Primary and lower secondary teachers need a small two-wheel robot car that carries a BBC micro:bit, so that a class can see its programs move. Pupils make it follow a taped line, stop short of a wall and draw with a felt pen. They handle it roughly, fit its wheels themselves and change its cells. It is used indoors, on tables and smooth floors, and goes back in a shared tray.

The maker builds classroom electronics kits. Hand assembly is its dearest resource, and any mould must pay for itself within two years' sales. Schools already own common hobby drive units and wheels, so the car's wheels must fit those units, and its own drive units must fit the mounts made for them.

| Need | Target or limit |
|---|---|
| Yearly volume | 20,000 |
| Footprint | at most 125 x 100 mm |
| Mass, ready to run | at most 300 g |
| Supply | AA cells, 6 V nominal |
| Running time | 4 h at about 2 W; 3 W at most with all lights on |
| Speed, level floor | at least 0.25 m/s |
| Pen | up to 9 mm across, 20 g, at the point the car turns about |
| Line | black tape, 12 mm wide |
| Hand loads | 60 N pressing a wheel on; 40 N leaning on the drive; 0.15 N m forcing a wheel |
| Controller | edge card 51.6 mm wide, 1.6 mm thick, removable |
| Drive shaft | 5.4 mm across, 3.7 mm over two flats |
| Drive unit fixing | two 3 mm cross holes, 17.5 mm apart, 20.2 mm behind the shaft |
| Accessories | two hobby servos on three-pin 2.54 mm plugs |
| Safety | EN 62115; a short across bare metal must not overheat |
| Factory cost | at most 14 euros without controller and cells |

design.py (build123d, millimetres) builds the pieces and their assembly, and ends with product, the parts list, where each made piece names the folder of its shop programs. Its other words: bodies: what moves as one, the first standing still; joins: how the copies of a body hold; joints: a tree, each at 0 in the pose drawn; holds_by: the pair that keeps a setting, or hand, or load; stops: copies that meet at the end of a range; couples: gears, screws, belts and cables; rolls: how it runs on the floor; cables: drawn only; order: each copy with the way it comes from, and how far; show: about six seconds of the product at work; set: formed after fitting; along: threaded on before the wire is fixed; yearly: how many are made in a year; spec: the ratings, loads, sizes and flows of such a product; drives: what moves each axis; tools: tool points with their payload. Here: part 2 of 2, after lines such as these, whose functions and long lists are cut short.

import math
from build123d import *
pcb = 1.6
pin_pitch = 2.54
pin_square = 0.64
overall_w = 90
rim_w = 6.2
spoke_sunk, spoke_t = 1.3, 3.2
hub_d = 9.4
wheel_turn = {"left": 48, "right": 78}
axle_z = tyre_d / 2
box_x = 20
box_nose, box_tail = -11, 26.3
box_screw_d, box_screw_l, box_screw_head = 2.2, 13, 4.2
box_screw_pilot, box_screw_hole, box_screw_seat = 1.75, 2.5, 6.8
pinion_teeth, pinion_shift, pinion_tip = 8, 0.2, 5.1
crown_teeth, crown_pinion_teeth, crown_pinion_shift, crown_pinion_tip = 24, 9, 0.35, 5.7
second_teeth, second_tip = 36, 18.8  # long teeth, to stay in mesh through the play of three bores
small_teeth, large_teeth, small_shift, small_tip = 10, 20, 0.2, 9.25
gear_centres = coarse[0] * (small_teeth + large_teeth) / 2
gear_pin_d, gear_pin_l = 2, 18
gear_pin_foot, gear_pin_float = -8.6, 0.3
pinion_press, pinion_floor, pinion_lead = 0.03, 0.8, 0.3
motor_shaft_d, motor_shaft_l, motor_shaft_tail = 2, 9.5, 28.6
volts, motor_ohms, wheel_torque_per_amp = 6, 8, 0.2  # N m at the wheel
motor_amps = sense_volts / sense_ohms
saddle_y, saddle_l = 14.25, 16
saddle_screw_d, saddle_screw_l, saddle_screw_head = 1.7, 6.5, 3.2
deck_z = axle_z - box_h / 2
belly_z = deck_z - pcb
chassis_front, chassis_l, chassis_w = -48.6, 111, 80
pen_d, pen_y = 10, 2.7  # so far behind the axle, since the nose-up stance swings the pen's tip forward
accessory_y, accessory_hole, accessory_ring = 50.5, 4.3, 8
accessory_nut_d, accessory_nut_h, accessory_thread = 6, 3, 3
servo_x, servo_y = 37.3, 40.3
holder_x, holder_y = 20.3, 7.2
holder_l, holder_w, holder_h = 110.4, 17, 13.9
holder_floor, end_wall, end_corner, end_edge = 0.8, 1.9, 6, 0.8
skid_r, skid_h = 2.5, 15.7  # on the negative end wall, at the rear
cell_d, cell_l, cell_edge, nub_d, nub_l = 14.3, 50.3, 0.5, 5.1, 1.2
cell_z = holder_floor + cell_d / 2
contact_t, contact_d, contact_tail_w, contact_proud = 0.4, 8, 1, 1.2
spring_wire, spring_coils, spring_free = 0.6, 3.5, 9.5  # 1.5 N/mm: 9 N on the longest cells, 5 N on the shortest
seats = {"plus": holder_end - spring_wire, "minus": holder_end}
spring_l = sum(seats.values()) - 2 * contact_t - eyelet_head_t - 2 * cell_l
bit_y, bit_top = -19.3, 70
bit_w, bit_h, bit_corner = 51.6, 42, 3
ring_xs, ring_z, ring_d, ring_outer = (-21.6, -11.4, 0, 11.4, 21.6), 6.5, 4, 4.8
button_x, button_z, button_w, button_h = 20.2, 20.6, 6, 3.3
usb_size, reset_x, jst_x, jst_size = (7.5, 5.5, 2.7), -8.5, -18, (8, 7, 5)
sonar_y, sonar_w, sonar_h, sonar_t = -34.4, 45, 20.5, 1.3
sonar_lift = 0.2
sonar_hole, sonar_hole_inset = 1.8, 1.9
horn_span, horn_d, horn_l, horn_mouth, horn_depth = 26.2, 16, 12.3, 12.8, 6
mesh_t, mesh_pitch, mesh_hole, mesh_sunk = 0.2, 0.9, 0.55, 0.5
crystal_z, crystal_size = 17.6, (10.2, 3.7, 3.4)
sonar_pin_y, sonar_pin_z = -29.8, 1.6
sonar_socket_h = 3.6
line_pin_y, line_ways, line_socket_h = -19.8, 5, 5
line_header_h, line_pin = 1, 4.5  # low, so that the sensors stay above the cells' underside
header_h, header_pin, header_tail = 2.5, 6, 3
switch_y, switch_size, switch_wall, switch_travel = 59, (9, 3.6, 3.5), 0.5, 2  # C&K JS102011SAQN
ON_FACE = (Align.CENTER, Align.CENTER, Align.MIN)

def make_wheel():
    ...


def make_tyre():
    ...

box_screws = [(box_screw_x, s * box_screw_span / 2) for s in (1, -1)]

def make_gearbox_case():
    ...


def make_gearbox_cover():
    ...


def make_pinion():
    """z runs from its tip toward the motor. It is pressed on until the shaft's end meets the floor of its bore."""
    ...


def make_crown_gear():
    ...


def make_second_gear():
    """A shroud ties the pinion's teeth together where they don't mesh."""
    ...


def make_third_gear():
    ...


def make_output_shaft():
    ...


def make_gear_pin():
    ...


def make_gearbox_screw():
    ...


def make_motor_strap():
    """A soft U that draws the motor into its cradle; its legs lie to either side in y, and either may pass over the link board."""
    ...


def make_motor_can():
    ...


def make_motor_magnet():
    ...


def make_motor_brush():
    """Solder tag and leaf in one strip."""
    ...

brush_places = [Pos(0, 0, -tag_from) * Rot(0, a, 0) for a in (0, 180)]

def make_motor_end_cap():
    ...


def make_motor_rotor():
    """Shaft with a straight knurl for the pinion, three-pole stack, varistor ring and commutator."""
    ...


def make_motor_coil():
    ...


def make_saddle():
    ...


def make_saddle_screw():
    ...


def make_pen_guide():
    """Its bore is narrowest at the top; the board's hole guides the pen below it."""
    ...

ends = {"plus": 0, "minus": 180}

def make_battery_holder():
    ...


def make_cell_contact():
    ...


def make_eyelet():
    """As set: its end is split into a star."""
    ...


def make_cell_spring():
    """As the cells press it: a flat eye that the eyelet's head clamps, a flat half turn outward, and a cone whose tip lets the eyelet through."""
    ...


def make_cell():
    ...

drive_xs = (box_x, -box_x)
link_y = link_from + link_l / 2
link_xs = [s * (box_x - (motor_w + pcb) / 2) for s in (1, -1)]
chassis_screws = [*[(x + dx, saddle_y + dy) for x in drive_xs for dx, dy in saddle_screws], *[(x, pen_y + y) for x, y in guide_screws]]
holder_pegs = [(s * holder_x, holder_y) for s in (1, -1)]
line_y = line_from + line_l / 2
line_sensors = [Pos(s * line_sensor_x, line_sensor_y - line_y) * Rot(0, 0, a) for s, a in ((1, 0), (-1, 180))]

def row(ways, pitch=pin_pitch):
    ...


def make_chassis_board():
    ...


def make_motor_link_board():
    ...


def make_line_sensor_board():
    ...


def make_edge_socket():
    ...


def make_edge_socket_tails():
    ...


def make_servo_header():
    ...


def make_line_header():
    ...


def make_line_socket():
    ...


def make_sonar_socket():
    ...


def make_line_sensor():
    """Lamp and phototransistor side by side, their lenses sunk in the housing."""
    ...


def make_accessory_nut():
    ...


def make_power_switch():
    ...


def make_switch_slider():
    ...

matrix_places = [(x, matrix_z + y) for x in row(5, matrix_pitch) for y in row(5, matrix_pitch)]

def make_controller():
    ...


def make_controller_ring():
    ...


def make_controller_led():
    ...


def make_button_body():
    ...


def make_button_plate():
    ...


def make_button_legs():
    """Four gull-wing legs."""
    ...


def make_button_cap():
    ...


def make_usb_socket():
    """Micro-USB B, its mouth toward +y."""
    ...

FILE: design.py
def make_battery_socket():
    """JST PH, two ways, its mouth toward +y."""
    with BuildPart() as jst:
        Box(*jst_size, align=(Align.CENTER, Align.MAX, Align.MIN))
        offset(amount=-0.8, openings=jst.faces().sort_by(Axis.Y)[-1])
        with Locations((0, 0, jst_size[2])):
            Box(3, jst_size[1], 2, mode=Mode.SUBTRACT)
    return jst.part


# ---------------------------------------------------------------- ultrasonic module (bought): y up from its lower edge, z out of its face

sonar_pin_back = sonar_pin_y - sonar_y


def make_ultrasonic_sensor():
    with BuildPart() as board:
        with BuildSketch():
            with Locations((0, sonar_h / 2)):
                Rectangle(sonar_w, sonar_h)
                with GridLocations(sonar_w - 2 * sonar_hole_inset, sonar_h - 2 * sonar_hole_inset, 2, 2):
                    Circle(sonar_hole / 2, mode=Mode.SUBTRACT)
            with Locations(*[(x, sonar_pin_z) for x in row(4)]):
                Rectangle(pin_square, pin_square, mode=Mode.SUBTRACT)
        extrude(amount=-sonar_t)
    return board.part


def make_transducer():
    with BuildPart() as horn:
        with BuildSketch(Plane.XZ) as section:
            floor = horn_l - horn_depth
            Polygon((0, 0), (horn_d / 2, 0), (horn_d / 2, horn_l), (horn_mouth / 2, horn_l), (horn_mouth / 2, floor),
                    (1, floor), (3.5, floor + 3), (0, floor + 1.5), align=None)
            fillet(section.vertices().group_by(Axis.Y)[-1].sort_by(Axis.X)[-1], 0.6)
        revolve(axis=Axis.Z)
    return horn.part


def make_transducer_mesh():
    with BuildPart() as mesh:
        with BuildSketch(Plane.XY.offset(horn_l - mesh_sunk)):
            Circle(horn_mouth / 2)
            grid = row(14, mesh_pitch)
            with Locations(*[(x, y) for x in grid for y in grid if math.hypot(x, y) < horn_mouth / 2 - mesh_hole]):
                Rectangle(mesh_hole, mesh_hole, mode=Mode.SUBTRACT)
        extrude(amount=-mesh_t)
    return mesh.part


def make_sonar_crystal():
    with BuildPart() as crystal:
        length, w, h = crystal_size
        with BuildSketch():
            SlotOverall(length, w)
        extrude(amount=h)
        fillet(crystal.edges().group_by(Axis.Z)[-1], 0.5)
        with BuildSketch():
            SlotOverall(length + 0.9, w + 0.9)
        extrude(amount=0.6)
    return crystal.part


def make_sonar_chip():
    with BuildPart() as chip:
        Box(8.7, 3.9, 1.6, align=ON_FACE)
        with GridLocations(1.27, 0, 7, 1):
            Box(0.4, 6, 0.6, align=ON_FACE)
    return chip.part


def make_sonar_header():
    """Four angled pins: supply, trigger, echo, ground."""
    with BuildPart() as header:
        with Locations((0, sonar_pin_z, -sonar_t - header_h)):
            Box(4 * pin_pitch, header_h, header_h, align=ON_FACE)
        tip, half = 0.2 - sonar_lift - pcb - sonar_socket_h, pin_square / 2
        with BuildSketch(*[Plane.YZ.offset(x) for x in row(4)]):
            Polygon((sonar_pin_z + half, 1), (sonar_pin_z - half, 1), (sonar_pin_z - half, half - sonar_pin_back), (tip, half - sonar_pin_back),
                    (tip, -half - sonar_pin_back), (sonar_pin_z + half, -half - sonar_pin_back), align=None)
        extrude(amount=half, both=True)
    return header.part


# ---------------------------------------------------------------- places

# It rests nose up, on its tyres and on the two holders' skids.
skid_y = holder_y + holder_l / 2 - end_edge
skid_drop = axle_z - belly_z + skid_h - end_edge
nose_up = math.degrees(math.asin((axle_z - end_edge) / math.hypot(skid_y, skid_drop)) - math.atan2(skid_drop, skid_y))
level = Pos(0, 0, axle_z) * Rot(-nose_up, 0, 0) * Pos(0, 0, -axle_z)
deck = level * Pos(0, 0, deck_z)
belly = level * Pos(0, 0, belly_z)
over = Rot(0, 180, 0)

sides = {"left": 1, "right": -1}
gearbox = {side: level * Plane((s * box_x, 0, axle_z), x_dir=(0, 1, 0), z_dir=(s, 0, 0)).location for side, s in sides.items()}
motor = {side: gearbox[side] * Plane((box_tail, 0, 0), x_dir=(0, 1, 0), z_dir=(-1, 0, 0)).location for side in sides}


def meshed(angle, teeth, mate_teeth, toward):
    """The angle of the gear that meshes with one at this angle, and lies toward that direction from it."""
    return toward + 180 + (180 - teeth * (angle - toward)) / mate_teeth


third_turn = {side: meshed(wheel_turn[side], large_teeth, small_teeth, 0) for side in sides}
second_turn = {side: meshed(third_turn[side], large_teeth, small_teeth, 180) for side in sides}
crown_turn = {side: meshed(second_turn[side], second_teeth, crown_pinion_teeth, 0) for side in sides}
rotor = {side: motor[side] * Rot(0, 0, (180 - crown_teeth * crown_turn[side]) / pinion_teeth) for side in sides}
wheel_at = {side: gearbox[side] * Rot(0, 0, wheel_turn[side]) * Pos(0, 0, overall_w / 2 - box_x) for side in sides}
saddle_at = [deck * Pos(x, saddle_y) for x in drive_xs]
# Both holders point their positive ends forward, so that the robot stands alike on both sides.
holder_at = [belly * Pos(x, y) * Rot(180, 0, 0) for x, y in holder_pegs]
contact_at = [place * Rot(0, 0, ends[end]) * Pos(0, seat, cell_z) * Rot(90, 0, 0) for place in holder_at for end, seat in seats.items()]
eyelet_at = [place * Pos(0, 0, contact_t + spring_wire * (k % 2)) for k, place in enumerate(contact_at)]
cell_ys = [spring_l + contact_t - seats["minus"] + k * cell_l for k in (0, 1)]
bit_at = level * Pos(0, bit_y - pcb / 2, bit_top - bit_h) * Rot(90, 0, 0)
bit_back = bit_at * Pos(0, 0, -pcb)
button_at = [*[bit_at * Pos(s * button_x, button_z) for s in (-1, 1)], bit_back * Pos(reset_x, bit_h - button_w / 2 - 0.5) * over * Rot(0, 0, 90)]
sonar_at = deck * Pos(0, sonar_y, sonar_lift) * Rot(90, 0, 0)
horn_at = [sonar_at * Pos(s * horn_span / 2, sonar_h / 2) for s in (-1, 1)]
line_at = belly * Pos(0, line_y, -line_socket_h - line_header_h - pcb)
switch_at = belly * Pos(0, switch_y) * over
slider_at = switch_at * Pos(switch_travel / 2, 0, switch_size[2] / 2)

if __name__ == "__main__":
    chassis_board, motor_link_board, line_sensor_board = make_chassis_board(), make_motor_link_board(), make_line_sensor_board()
    wheel, tyre, saddle, saddle_screw, pen_guide = make_wheel(), make_tyre(), make_saddle(), make_saddle_screw(), make_pen_guide()
    gearbox_case, gearbox_cover, gearbox_screw, gear_pin = make_gearbox_case(), make_gearbox_cover(), make_gearbox_screw(), make_gear_pin()
    pinion, crown_gear, second_gear, third_gear, output_shaft = make_pinion(), make_crown_gear(), make_second_gear(), make_third_gear(), make_output_shaft()
    motor_can, motor_magnet, motor_end_cap, motor_brush = make_motor_can(), make_motor_magnet(), make_motor_end_cap(), make_motor_brush()
    motor_rotor, motor_coil, motor_strap = make_motor_rotor(), make_motor_coil(), make_motor_strap()
    battery_holder, cell_contact, eyelet, cell_spring, cell = make_battery_holder(), make_cell_contact(), make_eyelet(), make_cell_spring(), make_cell()
    edge_socket, edge_socket_tails, servo_header = make_edge_socket(), make_edge_socket_tails(), make_servo_header()
    line_sensor, line_header, line_socket, sonar_socket = make_line_sensor(), make_line_header(), make_line_socket(), make_sonar_socket()
    accessory_nut, power_switch, switch_slider = make_accessory_nut(), make_power_switch(), make_switch_slider()
    controller, controller_ring, controller_led = make_controller(), make_controller_ring(), make_controller_led()
    button_body, button_plate, button_legs, button_cap = make_button_body(), make_button_plate(), make_button_legs(), make_button_cap()
    usb_socket, battery_socket = make_usb_socket(), make_battery_socket()
    ultrasonic_sensor, transducer, transducer_mesh = make_ultrasonic_sensor(), make_transducer(), make_transducer_mesh()
    sonar_crystal, sonar_chip, sonar_header = make_sonar_crystal(), make_sonar_chip(), make_sonar_header()

    assembly = Compound(children=[
        belly * chassis_board,  # Chassis board-1
        deck * Pos(0, bit_y) * edge_socket,  # Edge socket-1
        deck * Pos(0, bit_y) * edge_socket_tails,  # Edge socket tails-1
        *[deck * Pos(s * servo_x, servo_y) * Rot(0, 0, 90) * servo_header for s in (1, -1)],  # Servo header
        belly * Pos(0, sonar_pin_y) * over * sonar_socket,  # Sonar socket-1
        belly * Pos(0, line_pin_y) * over * line_socket,  # Line socket-1
        belly * Pos(0, accessory_y) * over * accessory_nut,  # Accessory nut-1
        switch_at * power_switch,  # Power switch-1
        slider_at * switch_slider,  # Switch slider-1
        line_at * line_sensor_board,  # Line sensor board-1
        line_at * Pos(0, line_pin_y - line_y, pcb) * line_header,  # Line header-1
        *[line_at * place * over * line_sensor for place in line_sensors],  # Line sensor
        *[gearbox[side] * Rot(180, 0, 0) * gearbox_case for side in sides],  # Gearbox case
        *[gearbox[side] * gearbox_cover for side in sides],  # Gearbox cover
        *[gearbox[side] * Pos(x, y, box_screw_seat) * gearbox_screw for side in sides for x, y in box_screws],  # Gearbox screw
        *[gearbox[side] * Pos(gear_centres, 0, gear_pin_foot) * gear_pin for side in sides],  # Gear pin
        *[gearbox[side] * Pos(gear_centres, 0) * Rot(0, 0, crown_turn[side]) * crown_gear for side in sides],  # Crown gear
        *[gearbox[side] * Rot(0, 0, second_turn[side]) * second_gear for side in sides],  # Second gear
        *[gearbox[side] * Pos(gear_centres, 0) * Rot(0, 0, third_turn[side]) * third_gear for side in sides],  # Third gear
        *[gearbox[side] * Rot(0, 0, wheel_turn[side]) * output_shaft for side in sides],  # Output shaft
        *[rotor[side] * Pos(0, 0, motor_shaft_l + pinion_floor) * over * pinion for side in sides],  # Pinion
        *[motor[side] * motor_can for side in sides],  # Motor can
        *[motor[side] * Rot(0, 0, a) * motor_magnet for side in sides for a in (0, 180)],  # Motor magnet
        *[motor[side] * motor_end_cap for side in sides],  # Motor end cap
        *[motor[side] * place * motor_brush for side in sides for place in brush_places],  # Motor brush
        *[rotor[side] * motor_rotor for side in sides],  # Motor rotor
        *[rotor[side] * Rot(0, 0, a) * motor_coil for side in sides for a in (0, 120, 240)],  # Motor coil
        *[deck * Plane.YZ.offset(x - pcb / 2).location * Pos(link_y, 0) * motor_link_board for x in link_xs],  # Motor link board
        *[gearbox[side] * Rot(90, 0, 0) * motor_strap for side in sides],  # Motor strap
        deck * Pos(0, pen_y) * pen_guide,  # Pen guide-1
        *[place * saddle for place in saddle_at],  # Saddle
        *[belly * Pos(x, y) * over * saddle_screw for x, y in chassis_screws],  # Saddle screw
        *[wheel_at[side] * wheel for side in sides],  # Wheel
        *[wheel_at[side] * Pos(0, 0, -rim_w / 2) * tyre for side in sides],  # Tyre
        *[place * battery_holder for place in holder_at],  # Battery holder
        *[place * cell_contact for place in contact_at],  # Cell contact
        *[place * eyelet for place in eyelet_at],  # Eyelet
        *[place * Pos(0, 0, contact_t) * cell_spring for place in contact_at[1::2]],  # Cell spring
        *[place * Pos(0, y, cell_z) * Rot(-90, 0, 0) * cell for place in holder_at for y in cell_ys],  # AA cell
        sonar_at * ultrasonic_sensor,  # Ultrasonic sensor-1
        *[place * transducer for place in horn_at],  # Transducer
        *[place * transducer_mesh for place in horn_at],  # Transducer mesh
        sonar_at * Pos(0, crystal_z) * sonar_crystal,  # Sonar crystal-1
        *[sonar_at * Pos(x, y, -sonar_t) * over * Rot(0, 0, a) * sonar_chip for x, y, a in ((15.5, 10, 0), (0, 12, 0), (-18.5, 10, 90))],  # Sonar chip
        sonar_at * sonar_header,  # Sonar header-1
        bit_at * controller,  # Controller-1
        *[bit_at * Pos(x, ring_z) * controller_ring for x in ring_xs],  # Controller ring
        *[bit_at * Pos(x, y) * controller_led for x, y in matrix_places],  # Controller LED
        *[place * button_body for place in button_at],  # Button body
        *[place * button_plate for place in button_at],  # Button plate
        *[place * button_legs for place in button_at],  # Button legs
        *[place * button_cap for place in button_at],  # Button cap
        bit_back * Pos(0, bit_h + 1) * over * usb_socket,  # USB socket-1
        bit_back * Pos(jst_x, bit_h - 0.3) * over * battery_socket,  # Battery socket-1
    ])


# ---------------------------------------------------------------- product


def point(place, x=0, y=0, z=0):
    return [round(v, 4) for v in (place * Pos(x, y, z)).position]


def way(place, x, y, z):
    return [round(b - a, 4) for a, b in zip(point(place), point(place, x, y, z))]


def copies(name, count, lot=0):
    """The names of that many copies; lot counts them off for the second of two like groups."""
    return [f"{name}-{lot * count + k + 1}" for k in range(count)]


up, down, rearward, along_axle = way(level, 0, 0, 1), way(level, 0, 0, -1), way(level, 0, 1, 0), [1, 0, 0]
sonar_parts = ["Ultrasonic sensor-1", *copies("Transducer", 2), *copies("Transducer mesh", 2), "Sonar crystal-1", *copies("Sonar chip", 3), "Sonar header-1"]
bit_parts = ["Controller-1", *copies("Controller ring", 5), *copies("Controller LED", 25), *copies("Button body", 3), *copies("Button plate", 3),
             *copies("Button legs", 3), *copies("Button cap", 3), "USB socket-1", "Battery socket-1"]
bodies, joints, couples, drives, joins, groups = {"frame": ["Chassis board-1"], "slider": ["Switch slider-1"]}, [], [], [], [], []

for lot, (side, s) in enumerate(sides.items()):
    n, outward, inward = lot + 1, [s, 0, 0], [-s, 0, 0]
    turning = [f"Motor rotor-{n}", *copies("Motor coil", 3, lot)]
    standing = [f"Motor can-{n}", *copies("Motor magnet", 2, lot), f"Motor end cap-{n}", *copies("Motor brush", 2, lot)]
    link = f"Motor link board-{n}"
    for name, parts, at, axis in (("wheel", [f"Output shaft-{n}", f"Wheel-{n}", f"Tyre-{n}"], point(gearbox[side]), along_axle),
                                  ("third gear", [f"Third gear-{n}"], point(gearbox[side], gear_centres), along_axle),
                                  ("second gear", [f"Second gear-{n}"], point(gearbox[side]), along_axle),
                                  ("crown gear", [f"Crown gear-{n}"], point(gearbox[side], gear_centres), along_axle),
                                  ("rotor", [*turning, f"Pinion-{n}"], point(motor[side]), way(level, 0, s, 0))):
        bodies[f"{side} {name}"] = parts
        joints.append({"name": f"{side} {name}", "type": "hinge", "on": "frame", "moves": f"{side} {name}", "at": at, "axis": axis})
    for follows, drive, ratio, between in (("third gear", "wheel", -large_teeth / small_teeth, ("Third gear", "Output shaft")),
                                           ("second gear", "third gear", -large_teeth / small_teeth, ("Second gear", "Third gear")),
                                           ("crown gear", "second gear", -second_teeth / crown_pinion_teeth, ("Crown gear", "Second gear")),
                                           ("rotor", "crown gear", crown_teeth / pinion_teeth, ("Pinion", "Crown gear"))):
        couples.append({"follows": f"{side} {follows}", "drive": f"{side} {drive}", "ratio": ratio, "between": [f"{x}-{n}" for x in between]})
    # The peak is what the bridge's current limit allows; without it the motor stalls at 0.15 N m, which the gears also bear.
    drives.append({"joint": f"{side} wheel", "by": [f"Motor can-{n}", f"Motor rotor-{n}"], "rated": 0.078, "peak": round(wheel_torque_per_amp * motor_amps, 2),
                   "speed": 540, "brake": False})
    joins += [[f"Pinion-{n}", f"Motor rotor-{n}", "press"], [f"Wheel-{n}", f"Output shaft-{n}", "press"],  # knurl and ribs are drawn before they bite
              [f"Tyre-{n}", f"Wheel-{n}", "snap"],  # stretched into its groove, where it then stands 0.5 higher than drawn
              [f"Motor strap-{n}", f"Gearbox case-{n}", "snap"], [f"Motor strap-{n}", f"Gearbox cover-{n}", "snap"],  # stretched over the hooks
              *[[brush, link, "solder"] for brush in copies("Motor brush", 2, lot)], [link, "Chassis board-1", "solder"],
              *[[f"AA cell-{2 * lot + k}", f"Battery holder-{n}", "snap"] for k in (1, 2)],
              *[[contact, "Chassis board-1", "solder"] for contact in copies("Cell contact", 2, lot)],
              *[[eyelet_copy, f"Battery holder-{n}", "stake"] for eyelet_copy in copies("Eyelet", 2, lot)],
              [f"Eyelet-{2 * n}", f"Cell spring-{n}", "stake"], [f"Servo header-{n}", "Chassis board-1", "solder"]]
    groups += [
        {"group": f"{side} motor", "steps": [{"put": standing + turning}, {"put": [f"Pinion-{n}"], "from": way(level, 0, -1, 0), "travel": 10}]},
        {"group": f"{side} gearmotor", "steps": [
            {"put": [f"Gearbox case-{n}"]},
            *[{"put": [part], "from": outward, "travel": 30} for part in (f"Gear pin-{n}", f"Crown gear-{n}", f"Second gear-{n}", f"@{side} motor",
                                                                         f"Third gear-{n}", f"Output shaft-{n}", f"Gearbox cover-{n}")],
            {"put": copies("Gearbox screw", 2, lot), "from": outward, "travel": 20},
            {"put": [link], "from": inward, "travel": 10},
            {"put": [f"Motor strap-{n}"], "from": rearward, "travel": 30}]},
        {"group": f"{side} holder", "steps": [
            {"put": [f"Battery holder-{n}"]},
            {"put": copies("Cell contact", 2, lot), "from": down, "travel": 20},
            *[{"put": [part], "path": [way(contact_at[2 * lot + end], 0, 0, spring_free + 5), way(level, 0, 0, -15)]}
              for part, end in ((f"Eyelet-{2 * n - 1}", 0), (f"Cell spring-{n}", 1), (f"Eyelet-{2 * n}", 1))]]},
        {"group": f"{side} wheel", "steps": [{"put": [f"Wheel-{n}"]}, {"put": [f"Tyre-{n}"], "from": outward, "travel": 10}]}]

motor_unit = "brushed DC motor 130, 6 V, 2.2 mN m at 4320 rpm, with knurled shaft and varistor suppression"
bit_unit = "BBC micro:bit V1 controller module, 3.3 V"
sonar_unit = "HC-SR04 ultrasonic distance sensor module, 5 V 15 mA"
socket_unit = "micro:bit edge connector, 2 x 40 ways at 1.27, upright, surface mount"
switch_unit = "slide switch SPDT JS102011SAQN, 6 V 0.3 A, with detent, surface mount"

product = {
    "name": "Two-wheel micro:bit robot car",
    "yearly": 20000,
    "pieces": {
        "Chassis board": {"folder": "chassis_board", "material": "FR4", "finish": "#141414 plastic"},
        "Motor link board": {"folder": "motor_link_board", "material": "FR4", "finish": "#141414 plastic"},
        "Line sensor board": {"folder": "line_sensor_board", "material": "FR4", "finish": "#141414 plastic"},
        "Wheel": {"folder": "wheel", "material": "ABS", "finish": "#fbe01e plastic"},
        "Tyre": {"folder": "tyre", "material": "rubber NR", "finish": "black rubber"},
        "Saddle": {"folder": "saddle", "material": "ABS", "finish": "#fdbb11 plastic"},
        "Pen guide": {"folder": "pen_guide", "material": "ABS", "finish": "#fdbb11 plastic"},
        "Gearbox case": {"folder": "gearbox_case", "material": "ABS", "finish": "#ece23c plastic"},
        "Gearbox cover": {"folder": "gearbox_cover", "material": "ABS", "finish": "#ece23c plastic"},
        "Pinion": {"folder": "pinion", "material": "acetal (POM)", "finish": "white plastic"},
        "Crown gear": {"folder": "crown_gear", "material": "PA6", "finish": "white plastic"},
        "Second gear": {"folder": "second_gear", "material": "acetal (POM)", "finish": "white plastic"},
        "Third gear": {"folder": "third_gear", "material": "PA6", "finish": "white plastic"},
        "Output shaft": {"folder": "output_shaft", "material": "acetal (POM)", "finish": "white plastic"},
        "Motor strap": {"folder": "motor_strap", "material": "TPU", "finish": "clear"},
        "Battery holder": {"folder": "battery_holder", "material": "PP", "finish": "#18181a plastic"},
        "Cell contact": {"folder": "cell_contact", "material": "brass C260", "finish": "tin"},
        "Eyelet": {"folder": "eyelet", "material": "brass C260", "finish": "nickel", "set": True},
        "Cell spring": {"bought": f"conical AA battery spring with rivet eye, nickel-plated wire {spring_wire}, free length {spring_free}",
                        "material": "spring steel", "finish": "nickel", "grams": 0.2},
        "Gear pin": {"bought": f"ISO2338 {gear_pin_d}x{gear_pin_l}"},
        "Gearbox screw": {"bought": f"TAPPING {box_screw_d}x{box_screw_l}"},
        "Saddle screw": {"bought": f"TAPPING {saddle_screw_d}x{saddle_screw_l}"},
        "AA cell": {"bought": "CELL AA", "finish": "#c9ced8 paint", "grams": 23},
        "Motor can": {"bought": motor_unit, "material": "steel", "finish": "zinc steel", "grams": 5.5},
        "Motor magnet": {"bought": motor_unit, "material": "ferrite", "finish": "dark grey paint", "grams": 1.8},
        "Motor end cap": {"bought": motor_unit, "material": "PA6", "finish": "black plastic", "grams": 0.9},
        "Motor brush": {"bought": motor_unit, "material": "phosphor bronze", "finish": "copper", "grams": 0.035},
        "Motor rotor": {"bought": motor_unit, "material": "steel", "finish": "steel", "grams": 5},
        "Motor coil": {"bought": motor_unit, "material": "copper", "finish": "copper", "grams": 0.8},
        "Edge socket": {"bought": socket_unit, "material": "PBT-GF30", "finish": "#1c1c20 plastic", "grams": 4.5},
        "Edge socket tails": {"bought": socket_unit, "material": "phosphor bronze", "finish": "tin", "grams": 0.15},
        "Servo header": {"bought": "pin header 1 x 3 at 2.54, 3 A", "material": "brass", "finish": "black plastic", "grams": 0.2},
        "Line sensor": {"bought": "reflective optical sensor TCRT5000, 0.2 to 15 mm", "material": "PC", "finish": "black plastic", "grams": 0.23},
        "Line header": {"bought": "pin header 1 x 5 at 2.54, low profile, 3 A", "material": "brass", "finish": "black plastic", "grams": 0.35},
        "Line socket": {"bought": "pin socket 1 x 5 at 2.54, surface mount", "material": "PBT-GF30", "finish": "black plastic", "grams": 0.5},
        "Sonar socket": {"bought": "pin socket 1 x 4 at 2.54, bottom entry, surface mount", "material": "PBT-GF30", "finish": "black plastic", "grams": 0.2},
        "Accessory nut": {"bought": "solder nut M3 x 3, surface mount", "material": "steel", "finish": "tin", "grams": 0.6,
                          "threads": [{"male": False, "d": accessory_thread, "pitch": 0.5, "from": [0, 0, accessory_nut_h], "to": [0, 0, 0.2 - pcb]}]},
        "Power switch": {"bought": switch_unit, "material": "steel", "finish": "steel", "grams": 0.3},
        "Switch slider": {"bought": switch_unit, "material": "PA6", "finish": "black plastic", "grams": 0.05},
        "Ultrasonic sensor": {"bought": sonar_unit, "material": "FR4", "finish": "#17457e paint", "grams": 2.6},
        "Transducer": {"bought": sonar_unit, "material": "aluminium", "finish": "aluminium", "grams": 2.3},
        "Transducer mesh": {"bought": sonar_unit, "material": "steel", "finish": "black paint", "grams": 0.1},
        "Sonar crystal": {"bought": sonar_unit, "material": "steel", "finish": "nickel", "grams": 0.5},
        "Sonar chip": {"bought": sonar_unit, "material": "epoxy", "finish": "black plastic", "grams": 0.15},
        "Sonar header": {"bought": sonar_unit, "material": "brass", "finish": "tin", "grams": 0.3},
        "Controller": {"bought": bit_unit, "material": "FR4", "finish": "#1b1b1d paint", "grams": 6.8},
        "Controller ring": {"bought": bit_unit, "material": "copper", "finish": "gold", "grams": 0.02},
        "Controller LED": {"bought": bit_unit, "material": "epoxy", "finish": "#f0e6d8 plastic", "grams": 0.004},
        "Button body": {"bought": bit_unit, "material": "PA6", "finish": "#7d5248 plastic", "grams": 0.18},
        "Button plate": {"bought": bit_unit, "material": "steel", "finish": "steel", "grams": 0.05},
        "Button legs": {"bought": bit_unit, "material": "brass", "finish": "tin", "grams": 0.015},
        "Button cap": {"bought": bit_unit, "material": "PA6", "finish": "black plastic", "grams": 0.02},
        "USB socket": {"bought": bit_unit, "material": "steel", "finish": "nickel", "grams": 0.3},
        "Battery socket": {"bought": bit_unit, "material": "PA6", "finish": "#efe9d6 plastic", "grams": 0.25},
    },
    "bodies": bodies,
    "joins": [*joins,
              *[[part, "Chassis board-1", "solder"] for part in ("Edge socket tails-1", "Sonar socket-1", "Line socket-1", "Accessory nut-1", "Power switch-1")],
              *[[part, "Line sensor board-1", "solder"] for part in ("Line header-1", *copies("Line sensor", 2))],
              # These three are plugged into spring contacts, and come out by hand
              ["Line header-1", "Line socket-1", "press"], ["Sonar header-1", "Sonar socket-1", "press"], ["Controller-1", "Edge socket-1", "press"]],
    "joints": [*joints, {"name": "power", "type": "slide", "on": "frame", "moves": "slider", "at": point(slider_at), "axis": [1, 0, 0],
                         "range": [0, switch_travel], "holds_by": ["Power switch-1", "Switch slider-1"]}],
    "stops": [{"joint": "power", "at": at, "between": ["Switch slider-1", "Power switch-1"]} for at in (0, switch_travel)],
    "couples": couples,
    "drives": drives,
    # It also turns on the spot, with its wheels running opposite ways, and rocks about the axle from the rear skids to the front cells
    "rolls": {"along": [0, -1, 0], "wheels": [["left wheel", "Tyre-1"], ["right wheel", "Tyre-2"]]},
    "tools": [{"on": "Chassis board-1", "at": point(deck, pen_d / 2, pen_y), "payload_kg": 0.02}],  # a pen, which stands in the middle of this hole
    # Rails: VM, 4.8 to 6 V (4 V when the motors start on spent cells), 2.6 A at most, from the four cells, with fuse F1 between the two holders,
    #   through reverse-polarity transistor Q1 and load switch Q2;
    #   VLED, 0.4 A, which regulator U3 holds down to 5 V and which follows VM below that (the lights work from 3.5 V);
    #   V33, 0.4 A, from regulator U4, which is +3V3, 3 V, behind diode D5; +5V, 0.06 A, pumped up from V33 by U10.
    # Motors: VM, bridge U1 (DRV8847, 1 A a channel, limited to 0.45 A by R13 and R14) under PWM chip U2 on I2C pins 19 and 20, through each motor's link board.
    # Ultrasonic sensor: +5V, pins 13 and 14 (echo divided), through the sonar socket.
    # Line sensors: +3V3, pins 1 and 2, through the line socket. Corner LEDs: VLED, pin 8 through level shifter U5.
    # Sounder: pin 0. Servo headers: VM through resettable fuses F2 and F3 (0.75 A), 0.65 A each, pins 15 and 16.
    # Stop: the power switch carries only the gate current of Q1 and Q2, which cut the cells off; a USB lead in the controller then feeds only +3V3.
    # Tracks, link boards and soldered contacts carry all of it: there is no loose cable.
    "cables": [],
    "order": [
        *groups,
        {"group": "line board", "steps": [{"put": ["Line sensor board-1"]}, {"put": ["Line header-1"], "from": up, "travel": 8},
                                          {"put": copies("Line sensor", 2), "from": down, "travel": 8}]},
        {"put": ["Chassis board-1"]},
        {"put": ["Sonar socket-1", "Line socket-1", "Accessory nut-1"], "from": down, "travel": 10},
        {"put": ["Power switch-1", "Switch slider-1"], "from": down, "travel": 10},
        {"put": ["Edge socket-1", "Edge socket tails-1"], "from": up, "travel": 10},
        {"put": copies("Servo header", 2), "from": up, "travel": 15},
        *[{"put": [f"@{side} gearmotor"], "from": up, "travel": 35} for side in sides],
        {"put": copies("Saddle", 2), "from": up, "travel": 35},
        {"put": ["Pen guide-1"], "from": up, "travel": 35},
        {"put": copies("Saddle screw", 10), "from": down, "travel": 15},
        *[{"put": [f"@{side} holder"], "from": down, "travel": 15} for side in sides],
        {"put": ["@line board"], "from": down, "travel": 15},
        {"put": sonar_parts, "from": up, "travel": 35},
        *[{"put": [f"@{side} wheel"], "from": [s, 0, 0], "travel": 20} for side, s in sides.items()],
        *[{"put": [cell_copy], "from": down, "travel": 20} for cell_copy in copies("AA cell", 4)],
        {"put": bit_parts, "from": up, "travel": 25},
    ],
    "show": [{"light": True, "seconds": 0.4}, {"move": {"roll": 250}, "seconds": 1.4}, {"move": {"roll": 130}, "seconds": 0.8},
             {"move": {"roll": 320}, "seconds": 1.1}, {"move": {"roll": 0}, "seconds": 1.7},
             {"move": {"power": switch_travel}, "seconds": 0.3}, {"light": False, "seconds": 0.3}],
    "spec": {"size": [overall_w, chassis_l, None], "volts": volts, "watts": 3, "run_hours": 4, "use": "toy, indoor",
             # A hand presses a wheel on, leans on the robot, and forces a wheel against the motor.
             "loads": [{"on": "Wheel-1", "newtons": 60, "way": [-1, 0, 0], "at": point(wheel_at["left"], hub_d / 2, 0, -spoke_sunk)},
                       {"on": "Saddle-1", "newtons": 40, "way": [0, 0, -1]}, {"joint": "left wheel", "newton_metres": 0.15}],
             "grams": 250},  # mass, power and hours are estimated: 3 W with all lights on, 4 h at the usual 2 W
}
